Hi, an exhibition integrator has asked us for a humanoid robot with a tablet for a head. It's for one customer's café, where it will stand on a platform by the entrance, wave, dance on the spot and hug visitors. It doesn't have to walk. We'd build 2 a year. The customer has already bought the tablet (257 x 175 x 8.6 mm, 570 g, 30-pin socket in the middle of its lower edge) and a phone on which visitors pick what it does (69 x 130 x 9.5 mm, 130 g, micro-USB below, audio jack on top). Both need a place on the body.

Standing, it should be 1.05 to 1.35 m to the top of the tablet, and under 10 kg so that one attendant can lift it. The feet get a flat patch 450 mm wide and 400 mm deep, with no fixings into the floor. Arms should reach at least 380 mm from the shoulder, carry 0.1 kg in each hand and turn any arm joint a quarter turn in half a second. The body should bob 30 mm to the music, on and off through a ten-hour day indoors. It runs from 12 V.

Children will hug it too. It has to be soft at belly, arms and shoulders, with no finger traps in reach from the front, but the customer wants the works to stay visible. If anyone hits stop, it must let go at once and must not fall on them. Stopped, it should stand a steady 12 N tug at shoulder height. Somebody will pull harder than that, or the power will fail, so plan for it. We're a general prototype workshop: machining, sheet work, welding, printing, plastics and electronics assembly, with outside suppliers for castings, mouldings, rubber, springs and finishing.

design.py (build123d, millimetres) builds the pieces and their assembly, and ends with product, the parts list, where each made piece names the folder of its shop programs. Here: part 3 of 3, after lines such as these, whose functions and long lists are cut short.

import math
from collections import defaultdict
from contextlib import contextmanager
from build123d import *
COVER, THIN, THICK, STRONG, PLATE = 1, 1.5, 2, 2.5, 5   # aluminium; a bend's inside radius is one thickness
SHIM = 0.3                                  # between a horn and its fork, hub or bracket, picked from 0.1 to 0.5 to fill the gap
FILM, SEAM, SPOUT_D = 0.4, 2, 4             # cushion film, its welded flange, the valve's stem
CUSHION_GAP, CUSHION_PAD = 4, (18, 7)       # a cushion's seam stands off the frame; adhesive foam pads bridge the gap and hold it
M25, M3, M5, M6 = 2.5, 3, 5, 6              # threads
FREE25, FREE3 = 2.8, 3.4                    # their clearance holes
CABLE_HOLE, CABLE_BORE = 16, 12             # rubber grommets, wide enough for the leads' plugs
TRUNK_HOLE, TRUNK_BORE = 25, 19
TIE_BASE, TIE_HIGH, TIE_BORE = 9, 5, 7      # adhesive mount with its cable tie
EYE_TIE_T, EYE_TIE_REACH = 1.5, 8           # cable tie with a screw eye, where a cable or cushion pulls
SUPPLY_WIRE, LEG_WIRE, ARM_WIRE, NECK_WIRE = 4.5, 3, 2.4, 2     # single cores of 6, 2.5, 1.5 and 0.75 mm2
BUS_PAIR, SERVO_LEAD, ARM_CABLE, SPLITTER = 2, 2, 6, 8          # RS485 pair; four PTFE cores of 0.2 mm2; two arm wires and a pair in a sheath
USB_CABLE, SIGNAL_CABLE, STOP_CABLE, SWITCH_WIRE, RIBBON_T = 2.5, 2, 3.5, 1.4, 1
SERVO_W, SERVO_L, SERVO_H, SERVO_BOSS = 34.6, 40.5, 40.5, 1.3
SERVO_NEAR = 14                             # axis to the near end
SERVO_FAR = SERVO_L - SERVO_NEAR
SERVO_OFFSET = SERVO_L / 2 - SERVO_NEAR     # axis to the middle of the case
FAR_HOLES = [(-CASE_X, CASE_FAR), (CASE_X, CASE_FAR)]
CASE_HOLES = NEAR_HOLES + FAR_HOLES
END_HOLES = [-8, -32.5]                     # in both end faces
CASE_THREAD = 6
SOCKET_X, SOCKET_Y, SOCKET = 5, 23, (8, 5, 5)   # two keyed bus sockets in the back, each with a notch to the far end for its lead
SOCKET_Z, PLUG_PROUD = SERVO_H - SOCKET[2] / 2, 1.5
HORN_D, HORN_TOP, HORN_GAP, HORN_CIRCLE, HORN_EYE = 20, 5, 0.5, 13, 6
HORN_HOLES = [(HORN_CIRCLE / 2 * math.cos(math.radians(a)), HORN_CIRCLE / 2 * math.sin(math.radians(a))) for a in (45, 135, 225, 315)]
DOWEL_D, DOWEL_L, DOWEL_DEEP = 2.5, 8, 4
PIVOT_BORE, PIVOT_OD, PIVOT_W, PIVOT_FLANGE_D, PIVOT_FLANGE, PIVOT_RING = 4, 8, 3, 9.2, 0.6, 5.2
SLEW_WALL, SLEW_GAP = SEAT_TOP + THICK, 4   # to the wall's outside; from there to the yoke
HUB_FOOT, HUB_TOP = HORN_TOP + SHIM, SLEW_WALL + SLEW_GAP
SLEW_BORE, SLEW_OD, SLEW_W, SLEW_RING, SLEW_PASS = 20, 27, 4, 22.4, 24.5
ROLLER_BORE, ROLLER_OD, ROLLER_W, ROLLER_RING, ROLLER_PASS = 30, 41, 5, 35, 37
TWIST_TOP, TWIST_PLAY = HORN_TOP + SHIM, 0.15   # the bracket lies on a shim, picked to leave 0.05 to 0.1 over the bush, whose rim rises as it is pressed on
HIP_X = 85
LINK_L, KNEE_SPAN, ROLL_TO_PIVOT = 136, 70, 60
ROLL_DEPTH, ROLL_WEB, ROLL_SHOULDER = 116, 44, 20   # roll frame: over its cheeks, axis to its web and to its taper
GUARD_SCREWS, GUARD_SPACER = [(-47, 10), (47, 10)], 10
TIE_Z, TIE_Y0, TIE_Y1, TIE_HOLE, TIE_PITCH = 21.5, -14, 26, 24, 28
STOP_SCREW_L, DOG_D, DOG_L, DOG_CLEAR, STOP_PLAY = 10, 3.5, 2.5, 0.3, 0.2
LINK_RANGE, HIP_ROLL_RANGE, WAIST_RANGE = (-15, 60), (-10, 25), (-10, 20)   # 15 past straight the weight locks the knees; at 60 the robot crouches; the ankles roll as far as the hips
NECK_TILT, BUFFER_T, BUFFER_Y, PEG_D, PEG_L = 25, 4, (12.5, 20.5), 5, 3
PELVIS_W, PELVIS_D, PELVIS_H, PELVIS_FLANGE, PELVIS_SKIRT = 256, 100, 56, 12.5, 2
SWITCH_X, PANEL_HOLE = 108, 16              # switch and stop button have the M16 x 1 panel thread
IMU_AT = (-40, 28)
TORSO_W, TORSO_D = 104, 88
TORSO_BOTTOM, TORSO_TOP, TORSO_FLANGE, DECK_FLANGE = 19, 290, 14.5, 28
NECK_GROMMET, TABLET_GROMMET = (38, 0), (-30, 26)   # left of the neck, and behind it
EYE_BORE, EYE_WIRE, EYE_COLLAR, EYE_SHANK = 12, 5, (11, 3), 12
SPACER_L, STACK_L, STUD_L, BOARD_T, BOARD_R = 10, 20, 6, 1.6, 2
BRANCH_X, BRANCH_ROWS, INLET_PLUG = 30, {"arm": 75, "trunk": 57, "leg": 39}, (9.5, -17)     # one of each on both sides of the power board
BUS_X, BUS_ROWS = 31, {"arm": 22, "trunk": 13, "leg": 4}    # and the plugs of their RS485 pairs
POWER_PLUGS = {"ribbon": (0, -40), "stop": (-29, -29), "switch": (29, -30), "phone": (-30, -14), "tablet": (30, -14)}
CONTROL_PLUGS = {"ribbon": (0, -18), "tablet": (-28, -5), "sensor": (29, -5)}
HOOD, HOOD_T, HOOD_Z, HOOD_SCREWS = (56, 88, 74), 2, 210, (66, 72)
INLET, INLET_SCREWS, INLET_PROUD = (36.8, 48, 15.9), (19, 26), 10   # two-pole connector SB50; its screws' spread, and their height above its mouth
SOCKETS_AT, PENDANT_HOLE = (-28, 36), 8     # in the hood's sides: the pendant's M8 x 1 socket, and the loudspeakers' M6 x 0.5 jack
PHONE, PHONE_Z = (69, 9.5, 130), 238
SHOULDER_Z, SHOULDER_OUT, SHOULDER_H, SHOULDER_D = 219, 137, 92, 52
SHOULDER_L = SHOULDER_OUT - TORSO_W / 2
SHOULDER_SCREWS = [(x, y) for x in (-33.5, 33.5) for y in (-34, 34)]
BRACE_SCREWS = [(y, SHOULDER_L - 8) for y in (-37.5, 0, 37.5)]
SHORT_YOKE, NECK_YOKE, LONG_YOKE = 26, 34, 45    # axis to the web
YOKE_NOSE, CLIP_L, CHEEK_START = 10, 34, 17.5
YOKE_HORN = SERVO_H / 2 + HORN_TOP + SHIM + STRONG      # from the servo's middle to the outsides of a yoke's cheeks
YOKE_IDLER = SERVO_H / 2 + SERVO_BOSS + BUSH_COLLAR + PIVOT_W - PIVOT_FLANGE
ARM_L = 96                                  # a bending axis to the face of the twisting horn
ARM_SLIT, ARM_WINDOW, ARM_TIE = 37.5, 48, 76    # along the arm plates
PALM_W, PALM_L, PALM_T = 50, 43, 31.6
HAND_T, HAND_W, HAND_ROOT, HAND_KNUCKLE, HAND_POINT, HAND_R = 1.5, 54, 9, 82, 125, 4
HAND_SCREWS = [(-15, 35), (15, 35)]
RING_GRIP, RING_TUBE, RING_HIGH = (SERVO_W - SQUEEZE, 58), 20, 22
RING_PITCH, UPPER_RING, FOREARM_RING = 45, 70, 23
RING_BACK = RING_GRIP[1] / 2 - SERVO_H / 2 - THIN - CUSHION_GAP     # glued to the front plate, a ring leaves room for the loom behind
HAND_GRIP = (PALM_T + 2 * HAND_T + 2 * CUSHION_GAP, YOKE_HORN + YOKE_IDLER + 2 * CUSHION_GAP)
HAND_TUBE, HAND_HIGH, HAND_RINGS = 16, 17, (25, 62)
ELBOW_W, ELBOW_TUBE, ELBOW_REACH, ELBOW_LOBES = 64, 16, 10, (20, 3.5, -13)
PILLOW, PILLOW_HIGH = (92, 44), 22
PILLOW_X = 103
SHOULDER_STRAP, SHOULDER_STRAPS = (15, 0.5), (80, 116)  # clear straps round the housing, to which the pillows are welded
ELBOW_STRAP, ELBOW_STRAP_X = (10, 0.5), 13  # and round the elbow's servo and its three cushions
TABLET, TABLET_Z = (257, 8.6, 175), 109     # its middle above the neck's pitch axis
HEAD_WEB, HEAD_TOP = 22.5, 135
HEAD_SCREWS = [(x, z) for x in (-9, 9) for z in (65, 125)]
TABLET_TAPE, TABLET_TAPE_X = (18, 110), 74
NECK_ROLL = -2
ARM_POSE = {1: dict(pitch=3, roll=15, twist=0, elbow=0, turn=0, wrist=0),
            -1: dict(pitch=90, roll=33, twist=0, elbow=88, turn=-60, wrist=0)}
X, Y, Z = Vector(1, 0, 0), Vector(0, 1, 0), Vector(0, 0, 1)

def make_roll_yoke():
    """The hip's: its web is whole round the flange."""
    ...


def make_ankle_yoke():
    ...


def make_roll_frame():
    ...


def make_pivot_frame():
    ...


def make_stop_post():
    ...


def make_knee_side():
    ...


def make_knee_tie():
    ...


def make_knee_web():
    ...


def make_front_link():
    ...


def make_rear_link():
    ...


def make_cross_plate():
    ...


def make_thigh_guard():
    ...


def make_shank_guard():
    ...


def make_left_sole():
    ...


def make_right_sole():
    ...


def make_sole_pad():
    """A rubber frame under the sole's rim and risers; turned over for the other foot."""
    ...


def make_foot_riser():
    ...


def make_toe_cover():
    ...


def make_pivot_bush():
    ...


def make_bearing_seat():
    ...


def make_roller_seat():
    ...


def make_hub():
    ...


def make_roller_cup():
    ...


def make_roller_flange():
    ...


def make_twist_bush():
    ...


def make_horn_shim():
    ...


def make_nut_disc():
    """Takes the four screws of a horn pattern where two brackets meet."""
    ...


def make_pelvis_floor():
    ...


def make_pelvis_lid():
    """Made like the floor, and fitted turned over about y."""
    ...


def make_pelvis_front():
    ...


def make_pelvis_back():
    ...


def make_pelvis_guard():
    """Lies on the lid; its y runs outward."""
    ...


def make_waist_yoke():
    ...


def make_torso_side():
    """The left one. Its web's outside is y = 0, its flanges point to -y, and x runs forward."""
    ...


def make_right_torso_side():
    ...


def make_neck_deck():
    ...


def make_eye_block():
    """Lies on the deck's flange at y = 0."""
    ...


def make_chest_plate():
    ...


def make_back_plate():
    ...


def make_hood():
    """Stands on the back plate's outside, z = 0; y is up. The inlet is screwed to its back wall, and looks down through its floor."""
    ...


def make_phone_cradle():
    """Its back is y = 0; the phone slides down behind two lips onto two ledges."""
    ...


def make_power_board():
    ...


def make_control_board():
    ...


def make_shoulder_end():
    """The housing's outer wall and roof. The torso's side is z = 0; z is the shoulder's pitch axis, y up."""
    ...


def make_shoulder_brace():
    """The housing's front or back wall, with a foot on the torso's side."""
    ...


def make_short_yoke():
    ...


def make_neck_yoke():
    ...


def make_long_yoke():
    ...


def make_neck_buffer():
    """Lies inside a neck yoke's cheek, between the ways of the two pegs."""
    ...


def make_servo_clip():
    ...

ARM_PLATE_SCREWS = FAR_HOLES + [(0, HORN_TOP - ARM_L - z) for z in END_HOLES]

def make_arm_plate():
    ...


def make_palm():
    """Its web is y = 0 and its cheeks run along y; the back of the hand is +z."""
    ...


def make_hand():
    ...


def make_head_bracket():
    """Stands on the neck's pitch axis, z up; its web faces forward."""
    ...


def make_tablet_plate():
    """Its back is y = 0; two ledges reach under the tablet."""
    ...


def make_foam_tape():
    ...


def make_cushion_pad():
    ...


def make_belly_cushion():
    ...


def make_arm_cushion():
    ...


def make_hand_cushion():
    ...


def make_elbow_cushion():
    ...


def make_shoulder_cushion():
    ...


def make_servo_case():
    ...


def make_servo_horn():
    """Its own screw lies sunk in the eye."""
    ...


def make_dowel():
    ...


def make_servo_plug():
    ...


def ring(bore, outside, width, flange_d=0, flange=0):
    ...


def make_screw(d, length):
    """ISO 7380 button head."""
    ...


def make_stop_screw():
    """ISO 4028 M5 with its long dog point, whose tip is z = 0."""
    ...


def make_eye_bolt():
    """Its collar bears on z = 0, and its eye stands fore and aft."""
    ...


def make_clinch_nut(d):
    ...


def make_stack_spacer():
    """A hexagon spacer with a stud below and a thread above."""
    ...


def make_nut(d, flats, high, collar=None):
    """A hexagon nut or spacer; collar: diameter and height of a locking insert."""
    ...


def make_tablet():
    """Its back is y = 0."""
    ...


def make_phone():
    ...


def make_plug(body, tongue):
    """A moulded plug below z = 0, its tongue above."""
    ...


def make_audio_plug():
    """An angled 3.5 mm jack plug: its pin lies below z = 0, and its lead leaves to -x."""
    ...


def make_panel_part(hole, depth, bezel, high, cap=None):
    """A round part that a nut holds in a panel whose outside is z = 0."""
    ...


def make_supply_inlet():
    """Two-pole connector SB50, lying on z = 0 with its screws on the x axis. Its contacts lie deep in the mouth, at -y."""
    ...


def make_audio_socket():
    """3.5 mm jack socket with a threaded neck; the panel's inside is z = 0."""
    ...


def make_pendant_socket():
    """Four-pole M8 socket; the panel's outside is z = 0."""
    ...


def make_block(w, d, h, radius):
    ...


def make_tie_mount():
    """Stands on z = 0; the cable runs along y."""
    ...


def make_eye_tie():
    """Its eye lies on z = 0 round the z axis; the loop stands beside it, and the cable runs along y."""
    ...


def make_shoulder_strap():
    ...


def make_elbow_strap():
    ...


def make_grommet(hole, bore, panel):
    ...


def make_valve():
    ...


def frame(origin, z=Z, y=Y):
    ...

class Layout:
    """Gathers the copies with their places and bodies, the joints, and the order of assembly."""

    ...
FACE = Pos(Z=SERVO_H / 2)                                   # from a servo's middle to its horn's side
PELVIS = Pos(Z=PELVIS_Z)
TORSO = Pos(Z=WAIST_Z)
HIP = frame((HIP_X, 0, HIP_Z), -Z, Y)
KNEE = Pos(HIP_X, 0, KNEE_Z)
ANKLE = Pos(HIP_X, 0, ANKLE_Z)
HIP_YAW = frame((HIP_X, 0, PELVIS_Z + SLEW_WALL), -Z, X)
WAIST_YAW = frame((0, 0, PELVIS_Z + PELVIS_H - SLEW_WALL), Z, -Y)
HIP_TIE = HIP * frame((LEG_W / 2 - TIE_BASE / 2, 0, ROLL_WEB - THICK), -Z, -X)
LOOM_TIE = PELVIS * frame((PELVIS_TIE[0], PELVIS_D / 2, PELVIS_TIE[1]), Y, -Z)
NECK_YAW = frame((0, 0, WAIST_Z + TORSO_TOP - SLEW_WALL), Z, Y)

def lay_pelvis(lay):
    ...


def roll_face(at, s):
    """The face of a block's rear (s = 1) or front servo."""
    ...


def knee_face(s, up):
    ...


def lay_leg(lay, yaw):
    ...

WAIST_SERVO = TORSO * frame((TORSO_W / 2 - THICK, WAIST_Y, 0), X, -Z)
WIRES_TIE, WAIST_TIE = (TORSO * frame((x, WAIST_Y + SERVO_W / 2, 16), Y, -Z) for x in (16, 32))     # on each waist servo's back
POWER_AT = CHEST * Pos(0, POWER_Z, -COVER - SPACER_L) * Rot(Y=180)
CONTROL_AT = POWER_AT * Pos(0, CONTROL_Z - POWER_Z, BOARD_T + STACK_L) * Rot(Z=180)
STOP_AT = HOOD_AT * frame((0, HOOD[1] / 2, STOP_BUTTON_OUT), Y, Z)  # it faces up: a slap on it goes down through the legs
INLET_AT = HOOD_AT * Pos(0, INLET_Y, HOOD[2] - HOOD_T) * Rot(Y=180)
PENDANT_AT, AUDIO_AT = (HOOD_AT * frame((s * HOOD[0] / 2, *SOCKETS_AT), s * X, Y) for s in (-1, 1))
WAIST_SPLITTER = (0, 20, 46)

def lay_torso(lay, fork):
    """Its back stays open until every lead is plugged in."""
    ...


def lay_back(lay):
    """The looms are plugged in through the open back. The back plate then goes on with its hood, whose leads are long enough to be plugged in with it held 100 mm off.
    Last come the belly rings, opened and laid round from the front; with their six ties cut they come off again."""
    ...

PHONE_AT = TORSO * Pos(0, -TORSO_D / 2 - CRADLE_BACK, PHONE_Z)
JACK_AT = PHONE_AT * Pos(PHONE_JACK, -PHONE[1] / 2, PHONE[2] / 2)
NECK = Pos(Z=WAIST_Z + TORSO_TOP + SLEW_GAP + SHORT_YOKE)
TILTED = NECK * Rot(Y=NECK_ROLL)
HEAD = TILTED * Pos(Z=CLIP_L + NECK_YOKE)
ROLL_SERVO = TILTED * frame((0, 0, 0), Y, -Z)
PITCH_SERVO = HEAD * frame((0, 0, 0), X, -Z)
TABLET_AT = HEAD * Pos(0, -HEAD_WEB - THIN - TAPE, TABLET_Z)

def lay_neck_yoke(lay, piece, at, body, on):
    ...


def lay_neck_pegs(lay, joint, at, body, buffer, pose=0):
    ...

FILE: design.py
def lay_head(lay, yaw):
    fork = NECK * frame((0, 0, 0), Y, -Z)
    with lay.group("neck yoke", NECK, 20 * Z):
        roll_buffer = lay_neck_yoke(lay, "Short yoke", fork, "neck", "upper neck")
    lay.screws("M2.5x16", NECK * Pos(Z=STRONG - SHORT_YOKE), HORN_HOLES, "neck")
    with lay.group("upper neck", TILTED, 50 * Z):
        pitch_buffer = lay_neck_yoke(lay, "Neck yoke", PITCH_SERVO, "upper neck", "head")
        lay.put("Servo clip", ROLL_SERVO, "upper neck", 20 * Y)
        lay.put("Nut disc", TILTED * Pos(Z=CLIP_L + STRONG), "upper neck", 60 * Z)
        lay.screws("M2.5x8", TILTED * Pos(Z=CLIP_L - THICK) * Rot(Y=180), HORN_HOLES, "upper neck")
        roll = lay.servo(ROLL_SERVO * FACE, "upper neck", "neck", 40 * Y, horn=fork * FACE)
        lay.clamp_servo(ROLL_SERVO, roll, FAR_HOLES, THICK, "upper neck")
        lay_neck_pegs(lay, "neck roll", ROLL_SERVO, "upper neck", roll_buffer, NECK_ROLL)
    lay.close_yoke(fork, "neck", "upper neck")
    with lay.group("head", HEAD, 50 * Z):
        bracket = lay.put("Head bracket", HEAD, "head")
        lay.clinch("M2.5", HEAD * frame((0, THIN - HEAD_WEB, 0), Y, Z), HEAD_SCREWS, bracket, "head", 50 * Z)
        pitch = lay.servo(PITCH_SERVO * FACE, "head", "upper neck", 40 * Y)
        lay.clamp_servo(PITCH_SERVO, pitch, FAR_HOLES, THIN, "head")
        lay_neck_pegs(lay, "neck pitch", PITCH_SERVO, "head", pitch_buffer)
        plate = lay.put("Tablet plate", HEAD * Pos(Y=-HEAD_WEB), "head", -20 * Y)
        face = HEAD * frame((0, -HEAD_WEB - THIN, 0), -Y, Z)
        lay.screws("M2.5x5", face, HEAD_SCREWS, "head")
        tapes = lay.several("Foam tape", face, [(s * TABLET_TAPE_X, TABLET_Z - 15) for s in (1, -1)], "head", 20 * Z)
    lay.close_yoke(PITCH_SERVO, "upper neck", "head")
    tablet = lay.put("Tablet", TABLET_AT, "head", -60 * Y)
    lay.join("glue", tapes, plate)
    lay.join("glue", tapes, tablet)
    lay.join("press", [lay.put("Tablet plug", TABLET_AT * Pos(0, -TABLET[1] / 2, -TABLET[2] / 2), "head", -7 * Z, -60 * Y)], tablet)  # its catches hold it
    lay.hinge("neck yaw", "torso", "neck", NECK_YAW, Z, (-60, 60), servos=[yaw])
    lay.hinge("neck roll", "neck", "upper neck", NECK, Y, (-NECK_TILT, NECK_TILT), NECK_ROLL, [roll])
    lay.hinge("neck pitch", "upper neck", "head", HEAD, X, (-NECK_TILT, NECK_TILT), servos=[pitch])


HOUSING = TORSO * frame((TORSO_W / 2, 0, SHOULDER_Z), X, Z)
PITCH_AT = HOUSING * Pos(Z=SHOULDER_L - SLEW_WALL)
TWIST_SERVO = frame((0, HORN_TOP - ARM_L, -SERVO_OFFSET), -Y, -Z)      # from the middle of the bending servo that it is plated to
BRACE_TIE = TORSO * frame((TORSO_W / 2 + BRACE_SCREWS[0][1], SHOULDER_D / 2, SHOULDER_Z + BRACE_SCREWS[0][0]), Y, X)    # under the rear brace's lowest screw
UPPER_TIE = Pos(*ARM_PLATE_SCREWS[-1], SERVO_H / 2 + THIN)  # and under one of the upper arm's rear plate
LOWER_TIE = Pos(0, -ARM_TIE, SERVO_H / 2 + THIN)


def arm_frames(pose):
    """Shoulder, upper arm, elbow, forearm, lower forearm and hand: each on its joint's axis, with the arm running to -z."""
    shoulder = TORSO * Pos(SHOULDER_OUT + SLEW_GAP + SHORT_YOKE, 0, SHOULDER_Z) * Rot(X=-pose["pitch"])
    upper = shoulder * Rot(Y=-pose["roll"])
    elbow = upper * Pos(0, -SERVO_OFFSET, -ARM_L - SHIM - CLIP_L) * Rot(Z=pose["twist"])
    forearm = elbow * Rot(X=-pose["elbow"])
    wrist = forearm * Pos(Z=-LONG_YOKE - SHIM) * Rot(Z=pose["turn"]) * Pos(0, SERVO_OFFSET, -ARM_L)
    return shoulder, upper, elbow, forearm, wrist, wrist * Rot(Y=pose["wrist"])


def lay_segment(lay, at, body, bends, bend_horn, twists, twist_horn, upper=False):
    """A bending servo and a twisting one between two plates; the rear plate carries the leads, and the front one the cushions."""
    bend = lay.servo(at * FACE, body, bends, horn=bend_horn * FACE)
    rear = lay.put("Arm plate", at * FACE, body, 20 * Z)
    twist = lay.servo(at * TWIST_SERVO, body, twists, 50 * Y, horn=twist_horn)
    lay.plug(at * TWIST_SERVO, twist, body, 40 * X)
    lay.join("press", [lay.put("Twist bush", at * TWIST_SERVO, body, 20 * Z)], twist[0])
    front = lay.put("Arm plate", at * Rot(Y=180) * FACE, body, 20 * Z)
    lay.clamp_servo(at, bend, ARM_PLATE_SCREWS[:-1] if upper else ARM_PLATE_SCREWS, THIN, body)
    if upper:
        lay.screws("M2.5x6", at * Rot(Y=180) * UPPER_TIE, [(0, 0)], body)
        lay.eye_tie(at * UPPER_TIE, body, 20 * Z)
    else:
        lay.tie(at * LOWER_TIE, rear, body, 20 * Z)
    return bend, twist, front


def lay_arm_ring(lay, at, body, plate, way, halves=(-1, 1)):
    lay.cushion("Arm cushion", at * Pos(Y=RING_BACK), RING_GRIP[1] / 2 + RING_TUBE + 2 * SEAM, body, -2 * Y, way,
                pads=[(-Y, RING_GRIP[1] / 2 - CUSHION_GAP, half) for half in halves], holder=plate)


def lay_arm(lay):
    pose = ARM_POSE[lay.side]
    shoulder, upper, elbow, forearm, wrist, hand = arm_frames(pose)
    b_shoulder, b_upper, b_elbow, b_forearm, b_wrist, b_hand = map(lay.name, ("shoulder", "upper arm", "elbow", "forearm", "wrist", "hand"))
    roll_fork, elbow_fork, wrist_fork = shoulder * frame((0, 0, 0), Y, -X), forearm * frame((0, 0, 0), X, -Z), hand * frame((0, 0, 0), Y, -Z)
    roll_at, elbow_at, wrist_at = upper * frame((0, 0, 0), Y, Z), elbow * frame((0, 0, 0), X, -Z), wrist * frame((0, 0, 0), Y, -Z)

    hub = shoulder * frame((-SHORT_YOKE - HUB_TOP, 0, 0), X, Z)
    with lay.group("shoulder housing", HOUSING, 70 * Z):
        roof, braces = lay.put("Shoulder end", HOUSING, "torso"), []
        for s in (1, -1):
            lay.clinch("M2.5", HOUSING * frame((s * (SHOULDER_D / 2 - 2 * THICK), 0, 0), -s * X, Z), BRACE_SCREWS, roof, "torso", 5 * Z, -90 * Y)
        pitch = lay.slew(PITCH_AT, "torso", b_shoulder, -90 * Z, horn=hub)
        for s in (-1, 1):
            braces.append(lay.put("Shoulder brace", HOUSING * Rot(Z=0 if s == lay.side else 180), "torso", 20 * lay.side * X))
        lay.screws("M2.5x6", HOUSING * frame((-SHOULDER_D / 2, 0, 0), -X, Z), BRACE_SCREWS, "torso")
        lay.screws("M2.5x6", HOUSING * frame((SHOULDER_D / 2, 0, 0), X, Z), BRACE_SCREWS[1:], "torso")
        lay.eye_tie(BRACE_TIE, "torso", 20 * Z)
    lay.screws("M3x6", HOUSING * Pos(Z=THICK), SHOULDER_SCREWS, "torso")
    with lay.group("shoulder yoke", shoulder, 20 * X):
        lay.yoke("Short yoke", roll_fork, b_shoulder, b_upper)
    lay.screws("M2.5x16", hub * Pos(Z=HUB_TOP + STRONG), HORN_HOLES, b_shoulder)

    with lay.group("upper arm", shoulder, 50 * X):
        twist_horn = elbow * frame((0, 0, CLIP_L + TWIST_TOP), -Z, Y)
        roll, twist, front = lay_segment(lay, roll_at, b_upper, b_shoulder, roll_fork, b_elbow, twist_horn, upper=True)
        lay_arm_ring(lay, upper * Pos(Z=-UPPER_RING), b_upper, front, -60 * Z)
        lay.put("Horn shim", twist_horn * Pos(Z=HORN_TOP), b_elbow, 20 * Z)
        lay.put("Servo clip", elbow_at, b_elbow, 20 * Y)
        lay.screws("M2.5x6", twist_horn * Pos(Z=TWIST_TOP + THICK), HORN_HOLES, b_elbow)
        bend = lay.servo(elbow_at * FACE, b_elbow, b_forearm, 40 * Y, horn=elbow_fork * FACE)
        lay.clamp_servo(elbow_at, bend, FAR_HOLES, THICK, b_elbow)
    lay.close_yoke(roll_fork, b_shoulder, b_upper)

    with lay.group("forearm", forearm, -50 * Z):
        turn_horn = forearm * frame((0, 0, -LONG_YOKE - TWIST_TOP), Z, Y)
        flex, turn, front = lay_segment(lay, wrist_at, b_wrist, b_hand, wrist_fork, b_forearm, turn_horn)
        for k, halves in ((1, [1]), (0, [-1, 1])):
            lay_arm_ring(lay, wrist * Pos(Z=ARM_L - FOREARM_RING - k * RING_PITCH), b_wrist, front, 110 * Z, halves)
        lay.put("Horn shim", turn_horn * Pos(Z=HORN_TOP), b_forearm, 20 * Z)
        with lay.group("elbow yoke", forearm, 20 * Z):
            lay.yoke("Long yoke", elbow_fork, b_forearm, b_elbow)
        lay.screws("M2.5x6", turn_horn * Pos(Z=TWIST_TOP + STRONG), HORN_HOLES, b_forearm)
    lay.close_yoke(elbow_fork, b_forearm, b_elbow)
    lobes = [lay.cushion("Elbow cushion", elbow * Pos(Z=z), SERVO_W / 2 + CUSHION_GAP + ELBOW_TUBE + 2 * SEAM, b_elbow, 70 * Y, pads=[(Y, SERVO_W / 2, -1 if z > 0 else 1)], holder=bend[0])
             for z in ELBOW_LOBES]
    for s in (1, -1):
        lay.wrap("Elbow strap", elbow * Pos(s * ELBOW_STRAP_X), b_elbow, bend[0], lobes[0][1], lobes[-1][1])

    palm_at = hand * frame((0, 0, -LONG_YOKE), X, -Z)
    with lay.group("hand", hand, -50 * Z):
        fork = lay.yoke("Long yoke", wrist_fork, b_hand, b_wrist)
        with lay.group("palm", palm_at, 20 * Y):
            palm = lay.put("Palm", palm_at, b_hand)
            for face in (palm_at, palm_at * Rot(Y=180)):
                lay.clinch("M2.5", face * Pos(Z=PALM_T / 2 - THIN) * Rot(Y=180), HAND_SCREWS, palm, b_hand, 5 * Z, 20 * Y)
        lay.put("Nut disc", hand * Pos(Z=-LONG_YOKE - THIN) * Rot(Y=180), b_hand, 50 * Z)
        lay.screws("M2.5x8", hand * Pos(Z=STRONG - LONG_YOKE), HORN_HOLES, b_hand)
        fingers = lay.put("Hand", palm_at, b_hand, 50 * Y)
        for face in (palm_at, palm_at * Rot(Y=180)):
            lay.screws("M2.5x5", face * Pos(Z=PALM_T / 2 + HAND_T), HAND_SCREWS, b_hand)
    lay.close_yoke(wrist_fork, b_hand, b_wrist)
    for down, holder, way, across in zip(HAND_RINGS, (fork, fingers), (Y, X), HAND_GRIP[::-1]):
        lay.cushion("Hand cushion", hand * Pos(0, (YOKE_HORN - YOKE_IDLER) / 2, -down), HAND_GRIP[1] / 2 + HAND_TUBE + 2 * SEAM, b_hand, -180 * Z,
                    pads=[(s * way, across / 2 - CUSHION_GAP, half) for s in (1, -1) for half in (-1, 1)], holder=holder)

    # The three pillows are welded to the two straps beforehand, and drawn going on after them
    housing, pillow_pitch, off = TORSO * Pos(Z=SHOULDER_Z), PILLOW[1] + 2 * SEAM, PILLOW_HIGH + SHOULDER_STRAP[1]
    straps = [lay.wrap("Shoulder strap", housing * Pos(x), "torso", *braces) for x in SHOULDER_STRAPS]
    for at in ([frame((PILLOW_X, -SHOULDER_D / 2 - off, s * pillow_pitch / 2), -Y, s * Z) for s in (-1, 1)]
               + [frame((PILLOW_X, 0, SHOULDER_H / 2 + off), Z, Y)]):  # their valves face down, up and back, clear of the body
        lay.join("weld", straps, lay.cushion("Shoulder cushion", housing * at, pillow_pitch / 2, "torso", 80 * Z)[-1])

    lay.hinge(lay.name("shoulder pitch"), "torso", b_shoulder, shoulder, -X, (-45, 170), pose["pitch"], [pitch])
    lay.hinge(lay.name("shoulder roll"), b_shoulder, b_upper, shoulder, -Y, (0, 100), pose["roll"], [roll])
    lay.hinge(lay.name("arm twist"), b_upper, b_elbow, twist_horn, -Z, (-90, 90), pose["twist"], [twist])
    lay.hinge(lay.name("elbow bend"), b_elbow, b_forearm, elbow, -X, (0, 100), pose["elbow"], [bend])
    lay.hinge(lay.name("forearm twist"), b_forearm, b_wrist, turn_horn, Z, (-90, 90), pose["turn"], [turn])
    lay.hinge(lay.name("wrist bend"), b_wrist, b_hand, wrist, Y, (-60, 60), pose["wrist"], [flex])
    lay.tools.append({"on": fingers, "at": lay.point(palm_at, (0, HAND_KNUCKLE, 0)), "payload_kg": 0.1})


# Cables. Two supply cores and an RS485 pair run down each limb to its last splitter, and every servo has a lead of its own from a splitter: no servo passes current on.

def run(body, at, *points):
    return [(body, at, p) for p in points]


def via(body, at, point, way):
    return body, at, point, way


def board_plug(at, spot, way):
    return "torso", at, (*spot, BOARD_T + 1), way * Z


def branch(row, s=-1):
    return board_plug(POWER_AT, (s * BRANCH_X, BRANCH_ROWS[row]), 1)


def bus(row, s=-1):
    return board_plug(POWER_AT, (s * BUS_X, BUS_ROWS[row]), 1)


def tied(body, mount, aside=0, way=Y):
    return body, mount, (aside, 0, TIE_HIGH), way


def notch(body, face, way=Y):
    """A lead's end at its plug, through the notch in the servo's far end."""
    return body, face, (SOCKET_X, -SOCKET_Y - SOCKET[1] / 2, -SOCKET_Z), way


def plug_back(body, face):
    """A lead's end on the back of its plug."""
    return body, face, (SOCKET_X, -SOCKET_Y, -SERVO_H - PLUG_PROUD), Z


def eyed(body, tie, way=Y):
    return body, tie, (EYE_TIE_REACH, 0, TIE_HIGH), way


def inside(*points):
    return run("torso", TORSO, *points)


def over_waist(lane, x, z):
    """In a slack bow round the waist's two axes, and in at the pelvis's grommet."""
    return [via("waist", TORSO, (lane, 30, -12), Y), *run("waist", TORSO, (lane, 68, -18)), via("waist", PELVIS, (x + 3, 82, z + 22), -Z), via("pelvis", PELVIS, (x, 58, z), -Y)]


def wire_block(lay, body, at, x, y):
    """A splitter beside the block's window, and from it the leads of the two roll servos."""
    foot = ROLL_WEB + 6
    lay.splitter(body, at, (x, y, foot), (x, y, foot + 20))
    for s in (1, -1):
        lay.cable(SERVO_LEAD, via(body, at, (x, y + s, foot), -Z), notch(body, roll_face(at, s)))
    return foot


def wire_leg(lay):
    yoke, hip, knee, ankle = map(lay.name, ("hip yoke", "hip", "knee", "ankle"))
    hole, low, high = (-TIE_PITCH, 4), TIE_Z + 5, TIE_Z + 21
    foot = wire_block(lay, hip, HIP, 11, 0)
    wire_block(lay, ankle, ANKLE, -17, -10)
    # From the pelvis's tie to the hip's the loom hangs in a loop between the legs, slack with the leg turned out and spread
    lay.bundle(LEG_WIRE, branch("leg"), *inside((42, 5, 157), (46, 20, 110), (36, 9, 51)), tied("torso", WAIST_TIE), via("waist", TORSO, (35, 26, -16), Y), *run("waist", TORSO, (31, 64, -12)),
               *run("waist", PELVIS, (26, 77, 61)), tied("pelvis", LOOM_TIE), *run(yoke, HIP, (79, 61, 24), (77, 33, 53), (71, 6, 42)), tied(hip, HIP_TIE), via(hip, HIP, (32, -1, 35), -X), via(hip, HIP, (11, 0, foot + 4), Z), bus=[bus("leg")])
    lay.bundle(LEG_WIRE, via(hip, HIP, (11, 0, foot + 20), Z), *run(hip, HIP, (33, -12, 104)), *run(knee, KNEE, (-12, 10, 88)), via(knee, KNEE, (*hole, high), -Z))
    lay.bundle(LEG_WIRE, via(knee, KNEE, (*hole, low), -Z), via(knee, KNEE, (*hole, -low), -Z))
    lay.bundle(LEG_WIRE, via(knee, KNEE, (*hole, -high), -Z), *run(knee, KNEE, (-10, 18, -84)), *run(ankle, ANKLE, (-18, -20, 104)), via(ankle, ANKLE, (-17, -10, foot + 20), -Z))
    for up in (1, -1):
        lay.splitter(knee, KNEE, (*hole, up * low), (*hole, up * high))
        for s in (1, -1):
            lay.cable(SERVO_LEAD, via(knee, KNEE, (hole[0] + s, hole[1] + 2, up * high), up * Z), *run(knee, KNEE, (6 * s - 10, 27, up * 63)), notch(knee, knee_face(s, up)))
    # This side's waist pitch and hip yaw servos hang on the waist's loom
    lay.cable(SERVO_LEAD, via("torso", TORSO, (2.5, WAIST_SPLITTER[1] - 1, WAIST_SPLITTER[2]), -Z), *inside((6, 3, 34), (11, -19, 33)), notch("torso", WAIST_SERVO))
    lay.cable(SERVO_LEAD, via("pelvis", PELVIS, (1.5, 42, 28), -Y), *run("pelvis", PELVIS, (16, 28, 30)), notch("pelvis", HIP_YAW))


def wire_segment(lay, body, at, bend, twist):
    """Through the rear plate's window to its two servos; bend and twist: the ways by which their leads come to it."""
    lay.cable(SERVO_LEAD, *twist, notch(body, at * TWIST_SERVO))
    lay.cable(SERVO_LEAD, *bend, *run(body, at, (3, -47, 19), (5, -38, -11)), notch(body, at * FACE))


def wire_arm(lay):
    pose = ARM_POSE[lay.side]
    shoulder, upper, elbow, forearm, wrist, _ = arm_frames(pose)
    b_shoulder, b_upper, b_elbow, b_forearm, b_wrist = map(lay.name, ("shoulder", "upper arm", "elbow", "forearm", "wrist"))
    roll_at, elbow_at, wrist_at = upper * frame((0, 0, 0), Y, Z), elbow * frame((0, 0, 0), X, -Z), wrist * frame((0, 0, 0), Y, -Z)
    half_pitch, half_turn = shoulder * Rot(X=pose["pitch"] / 2), forearm * Rot(Z=pose["turn"] / 2)
    start, end = (54, 6, 190), (66, 6, 190)
    lay.bundle(ARM_WIRE, branch("arm"), *inside((37, 3, 194)), via("torso", TORSO, start, X), bus=[bus("arm"), via("torso", TORSO, (36, -2, 180), X + Y + 1.4 * Z)])
    lay.splitter("torso", TORSO, start, end)
    lay.cable(SERVO_LEAD, via("torso", TORSO, Vector(end) + (0, -1, 2), X), plug_back("torso", PITCH_AT))
    # From the brace's tie to the upper arm's the loom hangs free in a loop of 210 mm; its shortest way round the metal is 145 at the arm's furthest reach
    lane, top, foot = SERVO_H / 2 + THIN + TIE_HIGH, ARM_PLATE_SCREWS[-1][1] - 4, ARM_PLATE_SCREWS[-1][1] - 18
    loop = {1: ((170, 58, 178), (11, 76, -19), (1, 70, 5), (-10, 47, 10), (-17, 30, -19)), -1: ((150, 35, 185), (26, 80, -6), (48, 62, -27), (7, 45, -27), (-5, 33, -40))}[lay.side]
    lay.cable(ARM_CABLE, via("torso", TORSO, end, X), *inside((76, 8, 190), (105, 29, 187)), eyed("torso", BRACE_TIE), *inside(loop[0]), *run(b_shoulder, half_pitch, *loop[1:3]),
              *run(b_shoulder, upper, *loop[3:]), eyed(b_upper, roll_at * UPPER_TIE, -Y), via(b_upper, roll_at, (EYE_TIE_REACH, top, lane), -Y))
    lay.splitter(b_upper, roll_at, (EYE_TIE_REACH, top, lane), (EYE_TIE_REACH, foot, lane))
    back = lambda x, z: via(b_upper, roll_at, (EYE_TIE_REACH + x, foot, lane + z), -Y)
    wire_segment(lay, b_upper, roll_at, [back(-1, 2.4), *run(b_upper, roll_at, (-1, -90, 30), (-14, -82, 31), (-4, -58, 28))],
                 [back(-2.6, 0), *run(b_upper, roll_at, (-4, -89, 27), (-16, -81, 28), (-9, -59, 30))])
    # Below the upper arm only servo leads go on: the elbow's, and two side by side between the elbow's yoke and its cushions
    beside, over = 2.5 - ELBOW_W / 2, CLIP_L - 1.5
    lay.cable(SERVO_LEAD, back(-0.5, -2.4), *run(b_elbow, elbow, (1, 38, 33), (-6, 62, 30), (-29, 50, 36), (-42, 15, 36)), plug_back(b_elbow, elbow_at * FACE))
    down = [[back(2, k), via(b_elbow, elbow, (2 - k, 46, over + 2 + k), X + 2 * Y - 0.4 * Z), via(b_elbow, elbow, (-12, 72 + k, over + k), -X), via(b_elbow, elbow, (-32 - k, 42, over + k), -Y),
             via(b_elbow, elbow, (beside, 12 - k, 12), -Z), via(b_forearm, forearm, (beside, 11 - k, -14), -Z), *run(b_forearm, forearm, (-28, 26 - k, -34 - k)),
             *run(b_forearm, half_turn, (-18, 50 + k, -24), (k - 2, 50, -29)), via(b_wrist, wrist, (k, lane + 4, 100), -Z - 0.6 * Y), tied(b_wrist, wrist_at * LOWER_TIE, k)] for k in (1.1, -1.1)]
    wire_segment(lay, b_wrist, wrist_at, down[0] + run(b_wrist, wrist_at, (2, -60, 26)), down[1] + run(b_wrist, wrist_at, (-3, -59, 30)))


def wire_hood(lay):
    """Each lead hangs in a loop inside the torso, 110 mm or more longer than its shortest way."""
    for s in (1, -1):
        lay.side = s
        lay.pair(SUPPLY_WIRE, via("torso", INLET_AT, (INLET[0] / 4, INLET[1] - INLET_SCREWS[1], INLET[2] / 2), Y), *inside((14, 85, 228), (17, 43, 197), (19, 33, 132), (20, 38, 81), (20, 23, 70), (19, 5, 77), (13, -9, 113)),
                 board_plug(POWER_AT, (-INLET_PLUG[0], INLET_PLUG[1]), -1))
    lay.side = 1
    pendant = via("torso", PENDANT_AT, (0, 0, -12), -Z)
    lay.pair(SWITCH_WIRE, via("torso", STOP_AT, (0, 0, -28), -Z), *inside((-1, 97, 208), (1, 85, 191)), (*pendant[:3], Z))
    lay.cable(STOP_CABLE, pendant, *inside((-4, 67, 185), (1, 19, 201), (21, 6, 189), (32, 32, 140), (31, 30, 97), (30, 7, 91)), board_plug(POWER_AT, POWER_PLUGS["stop"], -1))
    # The phone's audio lead runs outside, over the chest and in at the right shoulder
    lay.cable(SIGNAL_CABLE, via("torso", JACK_AT, (-14, 0, 9.5), -X), *inside((-38, -52, 298), (-41, -51, 282), (-54, -47, 270)), via("torso", TORSO, (-57, -26, 272), Y), via("torso", TORSO, (-58, -10, 256), -Z),
              *inside((-48, 10, 230), (-31, 32, 190), (-31, 36, 130), (-21, 21, 129), (-8, 30, 170), (0, 68, 180)), via("torso", AUDIO_AT, (0, 0, -HOOD_T - 12), Z))


def wire_trunk(lay):
    power = lambda name, way: board_plug(POWER_AT, POWER_PLUGS[name], way)
    control = lambda name, way: board_plug(CONTROL_AT, CONTROL_PLUGS[name], way)
    lay.cable(RIBBON_T, power("ribbon", 1), *inside((0, -2, 95), (0, 6, 87)), control("ribbon", -1))
    # Waist and pelvis
    top = Vector(WAIST_SPLITTER) + 14 * Z
    lay.bundle(ARM_WIRE, branch("trunk", 1), *inside((-21, 5, 169), (-2, 20, 120)), via("torso", TORSO, top, -Z), bus=[bus("trunk", 1)])
    lay.splitter("torso", TORSO, top, WAIST_SPLITTER)
    lay.bundle(ARM_WIRE, via("torso", TORSO, WAIST_SPLITTER, -Z), tied("torso", WIRES_TIE), *over_waist(14, 0, 28), via("pelvis", PELVIS, (0, 54, 28), -Y))
    lay.splitter("pelvis", PELVIS, (0, 54, 28), (0, 42, 28))
    lay.cable(SERVO_LEAD, via("pelvis", PELVIS, (0, 42, 26), -Y), *run("pelvis", PELVIS, (12, 29, 24), (23, 38, 11), (7, 45, 4)), notch("pelvis", WAIST_YAW))
    right_tie = Pos(-2 * WIRES_TIE.position.X) * WIRES_TIE
    lay.pair(SWITCH_WIRE, power("switch", 1), *inside((-37, 1, 96), (-24, 17, 45)), tied("torso", right_tie, 1.4), *over_waist(-12, 0, 34.5), via("pelvis", PELVIS, (0, 47, 34.5), -Y),
             *run("pelvis", PELVIS, (20, 37, 39), (96, 30, 36), (112, 20, 30)), via("pelvis", PELVIS, (112, -20, 28), -Y - 0.3 * X), via("pelvis", PELVIS, (SWITCH_X, 20 - PELVIS_D / 2, PELVIS_H / 2), -Y))
    lay.cable(SIGNAL_CABLE, control("sensor", 1), *inside((18, 10, 62), (-8, 6, 46)), tied("torso", right_tie, -1.4), *over_waist(-16, -6, 26), via("pelvis", PELVIS, (-6, 48, 26), -Y),
              *run("pelvis", PELVIS, (-26, 31, 25)), via("pelvis", PELVIS, (*IMU_AT, THICK + 6), -Z))
    gap = -(TORSO_D + CUSHION_GAP) / 2
    lay.cable(USB_CABLE, via("torso", PHONE_AT, (0, -PHONE[1] / 2, -PHONE[2] / 2 - 11), -Z), *inside((-8, gap - 0.5, 144)), via("torso", TORSO, (-30, gap, 116), -2 * Z - X),
              via("torso", TORSO, (-35, gap, 70), -Z), via("torso", TORSO, (-35, gap, 20), -Z), via("torso", TORSO, (-20, gap + 2, 6), X),
              *inside((0, -30, 8), (3, 1, 15), (21, 25, 50), (36, 14, 104)), power("phone", -1))
    # Neck and head
    low, high = (24, 14, 216), (24, 14, 228)
    lay.bundle(NECK_WIRE, branch("trunk"), *inside((25, 6, 197)), via("torso", TORSO, low, Z), bus=[bus("trunk")])
    lay.splitter("torso", TORSO, low, high)
    lay.cable(SERVO_LEAD, via("torso", TORSO, (23, 12, 228), Z), via("torso", TORSO, (25, -22, 244), -Y), via("torso", TORSO, (15, -37, 242), -X), notch("torso", NECK_YAW))
    up = lambda y: [via("torso", TORSO, (25, 14 + y, 228), Z), via("torso", TORSO, (NECK_GROMMET[0], y, 270), Z), via("torso", TORSO, (NECK_GROMMET[0], y, TORSO_TOP), Z)]
    lay.cable(SERVO_LEAD, *up(-1.2), *run("neck", NECK, (46, -9, 2), (38, -16, 24)), via("upper neck", TILTED, (16, SERVO_H / 2 - SOCKET_Z, 30), -X), notch("upper neck", ROLL_SERVO * FACE, Y - X))
    lay.cable(SERVO_LEAD, *up(1.2), *run("neck", NECK, (44, 0, 4)), *run("upper neck", TILTED, (32, 18, 34)), *run("head", HEAD, (8, 28, 6)), via("head", HEAD, (-12, 14, 38), -Y - 0.3 * X), notch("head", PITCH_SERVO * FACE))
    # The tablet's lead goes down behind the neck; it forks for data and for charge
    fork = [(*TABLET_GROMMET, TORSO_TOP - down) for down in (0, 30, 42)]
    lay.cable(USB_CABLE, via("head", TABLET_AT, (0, -TABLET[1] / 2, -TABLET[2] / 2 - 14), -Z), *run("upper neck", HEAD, (-8, -30, -16), (-27, -22, -33)), *run("upper neck", TILTED, (-29, 14, 31)), *run("neck", NECK, (-15, 52, 34), (-15, 48, 0)),
              *[via("torso", TORSO, spot, -Z) for spot in fork[:2]])
    lay.splitter("torso", TORSO, *fork[1:])
    lay.cable(USB_CABLE, via("torso", TORSO, Vector(fork[2]) + 1.5 * Y, -Z), *inside((-37, 34, 170), (-30, 30, 84)), control("tablet", -1))
    lay.cable(USB_CABLE, via("torso", TORSO, Vector(fork[2]) - 1.5 * Y, -Z), *inside((-32, 21, 170), (-31, 6, 132)), power("tablet", -1))


def lay_cables(lay):
    for lay.side in (1, -1):
        wire_leg(lay)
        wire_arm(lay)
    wire_hood(lay)
    wire_trunk(lay)


def lay_robot():
    lay = Layout()
    hip_yaw, waist_yoke = lay_pelvis(lay)
    for lay.side in (1, -1):
        lay_leg(lay, hip_yaw[lay.side])
    lay.side = 1
    neck_yaw = lay_torso(lay, waist_yoke)
    for lay.side in (1, -1):
        lay_arm(lay)
    lay.side = 1
    lay_head(lay, neck_yaw)
    lay_back(lay)
    lay_cables(lay)
    return lay


def made(material, finish, *names, **more):
    return {name: {"folder": name.lower().replace(" ", "_"), "material": material, "finish": finish, **more} for name in names}


def tapped(d, start, end, male=False):
    return {"male": male, "d": d, "pitch": {M25: 0.45, M3: 0.5, M5: 0.8, M6: 0.5, PENDANT_HOLE: 1, PANEL_HOLE: 1}[d], "from": start, "to": end}


def arms(**angles):
    joints = dict(pitch="shoulder pitch", roll="shoulder roll", twist="arm twist", elbow="elbow bend", turn="forearm twist", wrist="wrist bend")
    return {f"{side} {joints[axis]}": angle - ARM_POSE[s][axis] for side, s in (("left", 1), ("right", -1)) for axis, angle in angles.items()}


def legs(squat, sway, twist):
    """The feet stay planted: as the pelvis twists, one hip goes ahead of its foot and the other behind."""
    step = math.degrees(math.asin(HIP_X * math.sin(math.radians(twist)) / (2 * LINK_L * math.cos(math.radians(squat)))))
    close = math.degrees(HIP_X * (1 - math.cos(math.radians(twist))) / (2 * ROLL_TO_PIVOT + KNEE_SPAN + 2 * LINK_L * math.cos(math.radians(squat))))
    return {f"{side} {joint}": round(angle, 1) for side, s in (("left", 1), ("right", -1))
            for joint, angle in (("thigh", squat - s * step), ("shank", squat + s * step), ("hip roll", s * sway + close), ("ankle roll", s * sway + close), ("hip yaw", s * twist))}


if __name__ == "__main__":
    robot = lay_robot()

    def copies(name, piece):
        return [at * piece for at in robot.places[name]]

    assembly = Compound(children=[
        *copies("Pelvis floor", make_pelvis_floor()),  # Pelvis floor
        *copies("Pelvis lid", make_pelvis_lid()),  # Pelvis lid
        *copies("Pelvis front", make_pelvis_front()),  # Pelvis front
        *copies("Pelvis back", make_pelvis_back()),  # Pelvis back
        *copies("Pelvis guard", make_pelvis_guard()),  # Pelvis guard
        *copies("Roll yoke", make_roll_yoke()),  # Roll yoke
        *copies("Ankle yoke", make_ankle_yoke()),  # Ankle yoke
        *copies("Roll frame", make_roll_frame()),  # Roll frame
        *copies("Pivot frame", make_pivot_frame()),  # Pivot frame
        *copies("Stop post", make_stop_post()),  # Stop post
        *copies("Knee side", make_knee_side()),  # Knee side
        *copies("Knee tie", make_knee_tie()),  # Knee tie
        *copies("Knee web", make_knee_web()),  # Knee web
        *copies("Front link", make_front_link()),  # Front link
        *copies("Rear link", make_rear_link()),  # Rear link
        *copies("Cross plate", make_cross_plate()),  # Cross plate
        *copies("Thigh guard", make_thigh_guard()),  # Thigh guard
        *copies("Shank guard", make_shank_guard()),  # Shank guard
        *copies("Left sole", make_left_sole()),  # Left sole
        *copies("Right sole", make_right_sole()),  # Right sole
        *copies("Sole pad", make_sole_pad()),  # Sole pad
        *copies("Foot riser", make_foot_riser()),  # Foot riser
        *copies("Toe cover", make_toe_cover()),  # Toe cover
        *copies("Pivot bush", make_pivot_bush()),  # Pivot bush
        *copies("Bearing seat", make_bearing_seat()),  # Bearing seat
        *copies("Hub", make_hub()),  # Hub
        *copies("Roller seat", make_roller_seat()),  # Roller seat
        *copies("Roller cup", make_roller_cup()),  # Roller cup
        *copies("Roller flange", make_roller_flange()),  # Roller flange
        *copies("Twist bush", make_twist_bush()),  # Twist bush
        *copies("Horn shim", make_horn_shim()),  # Horn shim
        *copies("Nut disc", make_nut_disc()),  # Nut disc
        *copies("Waist yoke", make_waist_yoke()),  # Waist yoke
        *copies("Torso side", make_torso_side()),  # Torso side
        *copies("Right torso side", make_right_torso_side()),  # Right torso side
        *copies("Neck deck", make_neck_deck()),  # Neck deck
        *copies("Eye block", make_eye_block()),  # Eye block
        *copies("Chest plate", make_chest_plate()),  # Chest plate
        *copies("Back plate", make_back_plate()),  # Back plate
        *copies("Hood", make_hood()),  # Hood
        *copies("Phone cradle", make_phone_cradle()),  # Phone cradle
        *copies("Power board", make_power_board()),  # Power board
        *copies("Control board", make_control_board()),  # Control board
        *copies("Shoulder end", make_shoulder_end()),  # Shoulder end
        *copies("Shoulder brace", make_shoulder_brace()),  # Shoulder brace
        *copies("Short yoke", make_short_yoke()),  # Short yoke
        *copies("Neck yoke", make_neck_yoke()),  # Neck yoke
        *copies("Long yoke", make_long_yoke()),  # Long yoke
        *copies("Neck buffer", make_neck_buffer()),  # Neck buffer
        *copies("Servo clip", make_servo_clip()),  # Servo clip
        *copies("Arm plate", make_arm_plate()),  # Arm plate
        *copies("Palm", make_palm()),  # Palm
        *copies("Hand", make_hand()),  # Hand
        *copies("Head bracket", make_head_bracket()),  # Head bracket
        *copies("Tablet plate", make_tablet_plate()),  # Tablet plate
        *copies("Belly cushion", make_belly_cushion()),  # Belly cushion
        *copies("Arm cushion", make_arm_cushion()),  # Arm cushion
        *copies("Hand cushion", make_hand_cushion()),  # Hand cushion
        *copies("Elbow cushion", make_elbow_cushion()),  # Elbow cushion
        *copies("Shoulder cushion", make_shoulder_cushion()),  # Shoulder cushion
        *copies("Foam tape", make_foam_tape()),  # Foam tape
        *copies("Cushion pad", make_cushion_pad()),  # Cushion pad
        *copies("Servo case", make_servo_case()),  # Servo case
        *copies("Servo horn", make_servo_horn()),  # Servo horn
        *copies("Servo plug", make_servo_plug()),  # Servo plug

        *copies("Pivot bearing outer", ring(PIVOT_RING + 0.2, PIVOT_OD, PIVOT_W, PIVOT_FLANGE_D, PIVOT_FLANGE)),  # Pivot bearing outer
        *copies("Pivot bearing inner", ring(PIVOT_BORE, PIVOT_RING, PIVOT_W)),  # Pivot bearing inner
        *copies("Slewing bearing outer", ring(SLEW_RING + 0.2, SLEW_OD, SLEW_W)),  # Slewing bearing outer
        *copies("Slewing bearing inner", ring(SLEW_BORE, SLEW_RING, SLEW_W)),  # Slewing bearing inner
        *copies("Roller ring outer", ring(ROLLER_RING + 0.2, ROLLER_OD, ROLLER_W)),  # Roller ring outer
        *copies("Roller ring inner", ring(ROLLER_BORE, ROLLER_RING, ROLLER_W)),  # Roller ring inner
        *copies("Tablet", make_tablet()),  # Tablet
        *copies("Tablet plug", make_plug((24, 7, 14), (20, 3, 1, 5.5))),  # Tablet plug
        *copies("Phone", make_phone()),  # Phone
        *copies("Phone plug", make_plug((10, 6, 11), (7, 2, 0.5, 4.5))),  # Phone plug
        *copies("Audio plug", make_audio_plug()),  # Audio plug
        *copies("Audio socket", make_audio_socket()),  # Audio socket
        *copies("Audio nut", make_nut(M6, 8, 2)),  # Audio nut
        *copies("Inertial sensor", make_block(22, 26, 6, 1)),  # Inertial sensor
        *copies("Power switch", make_panel_part(PANEL_HOLE, 20, 18, 2)),  # Power switch
        *copies("Stop button", make_panel_part(PANEL_HOLE, 28, 19, 3, (24, 18))),  # Stop button
        *copies("Supply inlet", make_supply_inlet()),  # Supply inlet
        *copies("Pendant socket", make_pendant_socket()),  # Pendant socket
        *copies("Panel nut", make_nut(PANEL_HOLE, 19, 3)),  # Panel nut
        *copies("Socket nut", make_nut(PENDANT_HOLE, 13, 4)),  # Socket nut
        *copies("Lock nut", make_nut(M3, 5.5, 2.4, (5.2, 4))),  # Lock nut
        *copies("Grommet", make_grommet(CABLE_HOLE, CABLE_BORE, THICK)),  # Grommet
        *copies("Trunk grommet", make_grommet(TRUNK_HOLE, TRUNK_BORE, COVER)),  # Trunk grommet
        *copies("Tie mount", make_tie_mount()),  # Tie mount
        *copies("Eye tie", make_eye_tie()),  # Eye tie
        *copies("Elbow strap", make_elbow_strap()),  # Elbow strap
        *copies("Shoulder strap", make_shoulder_strap()),  # Shoulder strap
        *copies("Eye bolt", make_eye_bolt()),  # Eye bolt
        *copies("Valve", make_valve()),  # Valve
        *copies("Clinch nut M2.5", make_clinch_nut(M25)),  # Clinch nut M2.5
        *copies("Clinch nut M3", make_clinch_nut(M3)),  # Clinch nut M3
        *copies("Clinch nut M5", make_clinch_nut(M5)),  # Clinch nut M5
        *copies("Board spacer", make_nut(M3, 5.5, SPACER_L)),  # Board spacer
        *copies("Stack spacer", make_stack_spacer()),  # Stack spacer
        *copies("Guard spacer", ring(FREE25, 6, GUARD_SPACER)),  # Guard spacer
        *copies("Stop peg", ring(FREE25, PEG_D, PEG_L)),  # Stop peg
        *copies("Stop screw", make_stop_screw()),  # Stop screw
        *copies("Dowel", make_dowel()),  # Dowel
        *copies("Screw M2.5x5", make_screw(M25, 5)),  # Screw M2.5x5
        *copies("Screw M2.5x6", make_screw(M25, 6)),  # Screw M2.5x6
        *copies("Screw M2.5x8", make_screw(M25, 8)),  # Screw M2.5x8
        *copies("Screw M2.5x10", make_screw(M25, 10)),  # Screw M2.5x10
        *copies("Screw M2.5x16", make_screw(M25, 16)),  # Screw M2.5x16
        *copies("Screw M3x5", make_screw(M3, 5)),  # Screw M3x5
        *copies("Screw M3x6", make_screw(M3, 6)),  # Screw M3x6
        *copies("Screw M3x8", make_screw(M3, 8)),  # Screw M3x8
        *copies("Screw M3x10", make_screw(M3, 10)),  # Screw M3x10
        *copies("Screw M3x20", make_screw(M3, 20)),  # Screw M3x20
        *copies("Screw M3x25", make_screw(M3, 25)),  # Screw M3x25
    ])

    SERVO = "brushless RS485 bus servo 11.1 V (9.6 to 12.6), 4.7 N m and 3 A peak, 45 rpm, with gearbox, driver and potentiometer, 40.5 x 34.6 x 41.8"
    case_threads = ([tapped(M25, [x, y, z], [x, y, z + way * CASE_THREAD]) for x, y in CASE_HOLES for z, way in ((0, -1), (-SERVO_H, 1))]
                    + [tapped(M25, [0, y, z], [0, y + way * CASE_THREAD, z]) for z in END_HOLES for y, way in ((SERVO_NEAR, -1), (-SERVO_FAR, 1))]
                    + [tapped(M25, [0, 0, -SERVO_H - SERVO_BOSS], [0, 0, CASE_THREAD - SERVO_H - SERVO_BOSS])])

    panel_thread = [tapped(PANEL_HOLE, [0, 0, 0], [0, 0, -12], male=True)]

    product = {
        "name": "Hugging humanoid with a tablet head",
        "yearly": 2,  # built on commission for an exhibition
        "pieces": {
            **made("aluminium 5052-H32", "anodised aluminium", "Pelvis floor", "Pelvis lid", "Pelvis front", "Pelvis back", "Roll yoke", "Ankle yoke", "Roll frame", "Pivot frame",
                   "Knee web", "Waist yoke", "Torso side", "Right torso side", "Neck deck", "Chest plate", "Back plate", "Shoulder end", "Shoulder brace", "Short yoke", "Neck yoke",
                   "Long yoke", "Servo clip", "Arm plate", "Palm", "Head bracket", "Tablet plate"),
            **made("aluminium 6061-T6", "anodised aluminium", "Knee side", "Knee tie", "Front link", "Rear link", "Cross plate", "Foot riser", "Bearing seat", "Hub", "Nut disc",
                   "Roller seat", "Roller cup", "Roller flange", "Eye block"),
            **made("aluminium 6061-T6", "polished aluminium", "Left sole", "Right sole"),
            **made("stainless steel 303", "stainless steel", "Pivot bush", "Stop post"),
            **made("stainless steel 304", "stainless steel", "Horn shim"),
            **made("acetal (POM)", "black plastic", "Twist bush"),
            **made("PC", "clear", "Pelvis guard", "Thigh guard", "Shank guard", "Toe cover", "Hand"),
            **made("PVC", "clear", "Belly cushion", "Arm cushion", "Hand cushion", "Elbow cushion", "Shoulder cushion", flexible=True),
            **made("rubber", "black rubber", "Sole pad", "Neck buffer"),
            **made("foam", "black foam", "Foam tape", "Cushion pad"),  # self-adhesive on both faces
            **made("PA12", "black plastic", "Phone cradle", "Hood"),
            **made("FR4", "green", "Power board", "Control board"),
            "Servo case": {"bought": SERVO, "finish": "black plastic", "material": "PA6-GF30", "grams": 62, "threads": case_threads},
            "Servo horn": {"bought": SERVO, "finish": "black paint", "material": "aluminium 6061-T6", "grams": 5,
                           "threads": [tapped(M25, [x, y, HORN_TOP], [x, y, HORN_GAP]) for x, y in HORN_HOLES]},
            "Servo plug": {"bought": "keyed four-pole plug of a servo's lead, 3 A", "finish": "black plastic", "material": "PA6", "grams": 0.3},
            "Pivot bearing outer": {"bought": "flanged ball bearing MF84ZZ 4x8x3", "finish": "steel", "material": "bearing steel 100Cr6", "grams": 0.45},
            "Pivot bearing inner": {"bought": "flanged ball bearing MF84ZZ 4x8x3", "finish": "steel", "material": "bearing steel 100Cr6", "grams": 0.2},
            "Slewing bearing outer": {"bought": "ball bearing 6704ZZ 20x27x4", "finish": "steel", "material": "bearing steel 100Cr6", "grams": 3.6},
            "Slewing bearing inner": {"bought": "ball bearing 6704ZZ 20x27x4", "finish": "steel", "material": "bearing steel 100Cr6", "grams": 2.3},
            "Roller ring outer": {"bought": "crossed-roller bearing CRBT305 30x41x5", "finish": "steel", "material": "bearing steel 100Cr6", "grams": 12},
            "Roller ring inner": {"bought": "crossed-roller bearing CRBT305 30x41x5", "finish": "steel", "material": "bearing steel 100Cr6", "grams": 9},
            "Tablet": {"bought": "10.1-inch tablet with its own battery, cameras and loudspeakers", "finish": "black plastic", "material": "glass", "grams": 570},
            "Phone": {"bought": "4.5-inch smartphone with its own battery", "finish": "black plastic", "material": "glass", "grams": 130},
            "Tablet plug": {"bought": "30-pin dock plug of the tablet's USB lead", "finish": "black plastic", "material": "PVC", "grams": 4},
            "Phone plug": {"bought": "micro-USB plug of the phone's lead", "finish": "black plastic", "material": "PVC", "grams": 2},
            "Audio plug": {"bought": "angled 3.5 mm jack plug of the phone's audio lead", "finish": "black plastic", "material": "PVC", "grams": 2},
            "Audio socket": {"bought": "3.5 mm stereo jack socket for a panel", "finish": "black plastic", "material": "PA6", "grams": 1.5, "threads": [tapped(M6, [0, 0, 0], [0, 0, 4.5], male=True)]},
            "Audio nut": {"bought": "panel nut M6 x 0.5, 8 across flats", "finish": "steel", "material": "brass C360", "grams": 0.5, "threads": [tapped(M6, [0, 0, 0], [0, 0, 2])]},
            "Inertial sensor": {"bought": "six-axis inertial sensor module 5 V, I2C", "finish": "black plastic", "material": "ABS", "grams": 4},
            "Power switch": {"bought": "latching push switch 16 mm, 12 V 5 A", "finish": "black paint", "material": "aluminium 6061-T6", "grams": 8, "threads": panel_thread},
            "Stop button": {"bought": "latching emergency stop button 16 mm, normally closed, 24 V 3 A", "finish": "red plastic", "material": "PA6", "grams": 12, "threads": panel_thread},
            "Panel nut": {"bought": "panel nut M16 x 1, 19 across flats", "finish": "steel", "material": "brass C360", "grams": 2.8, "threads": [tapped(PANEL_HOLE, [0, 0, 0], [0, 0, 3])]},
            "Supply inlet": {"bought": "two-pole power connector SB50 with recessed contacts for 16 mm2, 120 A", "finish": "yellow plastic", "material": "PC", "grams": 32},
            "Pendant socket": {"bought": "panel socket M8, four poles, 3 A", "finish": "steel", "material": "brass C360", "grams": 5,
                               "threads": [tapped(PENDANT_HOLE, [0, 0, 0], [0, 0, -10], male=True)]},
            "Socket nut": {"bought": "ISO4035 M8x1"},
            "Lock nut": {"bought": "ISO10511 M3"},
            "Grommet": {"bought": "rubber grommet 12 x 16 x 2", "finish": "black rubber", "material": "rubber", "grams": 0.7},
            "Trunk grommet": {"bought": "rubber grommet 19 x 25 x 1", "finish": "black rubber", "material": "rubber", "grams": 1.3},
            "Tie mount": {"bought": "adhesive tie mount with a 2.5 mm cable tie", "finish": "black plastic", "material": "PA6", "grams": 0.4},
            "Eye tie": {"bought": "cable tie 2.5 mm with a screw eye", "finish": "black plastic", "material": "PA6", "grams": 0.3, "flexible": True},
            "Elbow strap": {"bought": "clear PVC strap 10 x 0.5 x 220 with hook-and-loop ends", "finish": "clear", "material": "PVC", "grams": 1.4, "flexible": True},
            "Shoulder strap": {"bought": "clear PVC strap 15 x 0.5 x 320 with hook-and-loop ends", "finish": "clear", "material": "PVC", "grams": 3, "flexible": True},
            "Eye bolt": {"bought": "eye bolt with collar M5 x 12, eye 12, working load 60 kg", "finish": "stainless steel", "material": "stainless steel 304", "grams": 12,
                         "threads": [tapped(M5, [0, 0, 0], [0, 0, -EYE_SHANK], male=True)]},
            "Valve": {"bought": "weld-in inflation valve with plug, 4 mm", "finish": "clear", "material": "PVC", "grams": 0.2},
            **{f"Clinch nut {size}": {"bought": f"CLINCH {size}"} for size in ("M2.5", "M3", "M5")},
            "Board spacer": {"bought": "hexagon spacer M3 x 10, tapped through", "finish": "aluminium", "material": "aluminium 6061-T6", "grams": 0.55,
                             "threads": [tapped(M3, [0, 0, 0], [0, 0, SPACER_L])]},
            "Stack spacer": {"bought": "hexagon spacer M3 x 20 with a stud", "finish": "aluminium", "material": "aluminium 6061-T6", "grams": 1.4,
                             "threads": [tapped(M3, [0, 0, 0], [0, 0, -STUD_L], male=True), tapped(M3, [0, 0, STACK_L], [0, 0, STACK_L - STUD_L])]},
            "Guard spacer": {"bought": "round spacer 6 x 2.8 x 10", "finish": "aluminium", "material": "aluminium 6061-T6", "grams": 0.6},
            "Stop peg": {"bought": "round spacer 5 x 2.8 x 3", "finish": "aluminium", "material": "aluminium 6061-T6", "grams": 0.1},
            "Stop screw": {"bought": "set screw with long dog point ISO 4028 M5 x 10, 45H", "finish": "blackened steel", "material": "alloy steel 42CrMo4", "grams": 1,
                           "threads": [tapped(M5, [0, 0, STOP_SCREW_L], [0, 0, DOG_L], male=True)]},
            "Dowel": {"bought": f"ISO2338 {DOWEL_D}x{DOWEL_L}"},  # h8
            # Screws in metal are set with medium thread-lock, and those on polycarbonate with a nylon patch or lock nut; the locking isn't drawn
            **{f"Screw M2.5x{length}": {"bought": f"ISO7380 M2.5x{length}", "finish": "stainless steel"} for length in (5, 6, 8, 10, 16)},
            **{f"Screw M3x{length}": {"bought": f"ISO7380 M3x{length}", "finish": "blackened steel"} for length in (5, 6, 8, 10, 20, 25)},
        },
        "bodies": dict(robot.bodies),
        "joins": robot.joins,
        "joints": robot.joints,
        "stops": robot.stops,
        "loops": robot.loops,
        "drives": robot.drives,
        "tools": robot.tools,
        # Supply: 12 V, 125 A, in a cabinet off the robot, with a battery that bridges a mains failure; both are left out. One lead of 16 mm2 reaches the hood's inlet (120 A),
        # and two wires of 6 mm2 for each pole go on to the power board's XT60 plugs and its main fuse of 80 A.
        # A servo has its driver and angle sensor inside, no brake, and draws 1.2 A at rated torque and 3 A at peak: 43 A and 108 A for all 36.
        # Three contactors of 40 A follow the fuse: both arms (36 A at peak), left leg and neck (33 A), right leg and waist (39 A).
        # Six servo rails of 12 V follow them, each behind a soft-starting switch, a blade fuse and an XT30 plug (30 A), with an RS485 pair beside its supply cores:
        #   each leg (bus 1, 2): hip roll, thigh, shank and ankle roll pairs; 24 A at peak, fuse 25 A, 2.5 mm2
        #   each arm (bus 3, 4): shoulder pitch and roll, arm twist, elbow, forearm twist, wrist; 18 A, fuse 20 A, 1.5 mm2
        #   waist (bus 5): pitch pair, waist yaw and both hip yaws; 15 A, fuse 20 A, 1.5 mm2;  neck (bus 5): yaw, roll, pitch; 9 A, fuse 10 A, 0.75 mm2
        # A servo's lead (0.2 mm2, PTFE) carries only its own 3 A, behind a resettable fuse in the splitter.
        # Logic: 12 V, 2 A through the power switch. Two converters give 5 V, 2 A each: one for control board, sensor and phone, one for the tablet's charge.
        # The ribbon takes the five pairs to the control board's transceivers. The tablet commands that board by USB, and the phone the tablet by radio.
        # Inertial sensor: I2C lead to the control board. The phone's sound goes to the hood's jack, for the loudspeakers on the platform (left out).
        # Stop: the power switch, the button on the hood, one on the attendant's pendant and a switch in each safety line's hook (the last three left out) lie in series with the coils of a self-holding relay and of the arms' contactor.
        # The arms go limp at once, and let go of a visitor. A timing relay keeps legs, waist, neck and controller on for 2 to 5 s more, and then opens their two contactors whatever the controller does.
        # In the first 1.5 s the controller lowers the robot onto its end stops: the knees locked back if it stands, or both links folded alike if it squats; the waist leaning back, the head on its buffers.
        # Only the pendant's start button closes the relay again. The controller can cut the arms alone; when it resets, the other servos keep their power and hold their angles.
        "cables": robot.cables,
        "order": robot.order,
        "balances": True,  # it stands and dances on both feet, held up by its drives
        "show": [
            {"move": {"right wrist bend": 20, "right arm twist": 15, "neck roll": 14, "neck yaw": -20}, "seconds": 0.7},  # waves
            {"move": {"right wrist bend": -20, "right arm twist": -15, "neck roll": -10, "neck yaw": 20}, "seconds": 0.7},
            {"move": {**arms(pitch=80, roll=55, twist=-85, elbow=10, turn=0, wrist=0), **legs(squat=LINK_RANGE[0], sway=0, twist=0), "neck roll": 2, "neck yaw": 0},
             "seconds": 1.2},  # opens its arms, and locks its knees for the hug
            {"move": {**arms(pitch=75, roll=14, twist=-85, elbow=32, turn=80, wrist=10), "waist pitch": 5, "neck pitch": 15, "neck roll": 12}, "seconds": 1.3},  # hugs
            {"move": {**arms(pitch=30, roll=40, twist=0, elbow=70, turn=0, wrist=0), **legs(squat=30, sway=0, twist=10), "waist pitch": 0, "waist yaw": 25, "neck pitch": -10}, "seconds": 1.2},  # dances
            {"move": {**legs(squat=20, sway=-3, twist=-8), "waist yaw": -25, "neck roll": -10}, "seconds": 0.8},  # the hips sway against the arms
            {"move": {drive["joint"]: 0 for drive in robot.drives}, "seconds": 1}],
        "spec": {"size": [None, None, 1200], "grams": 9100, "volts": 12},
    }
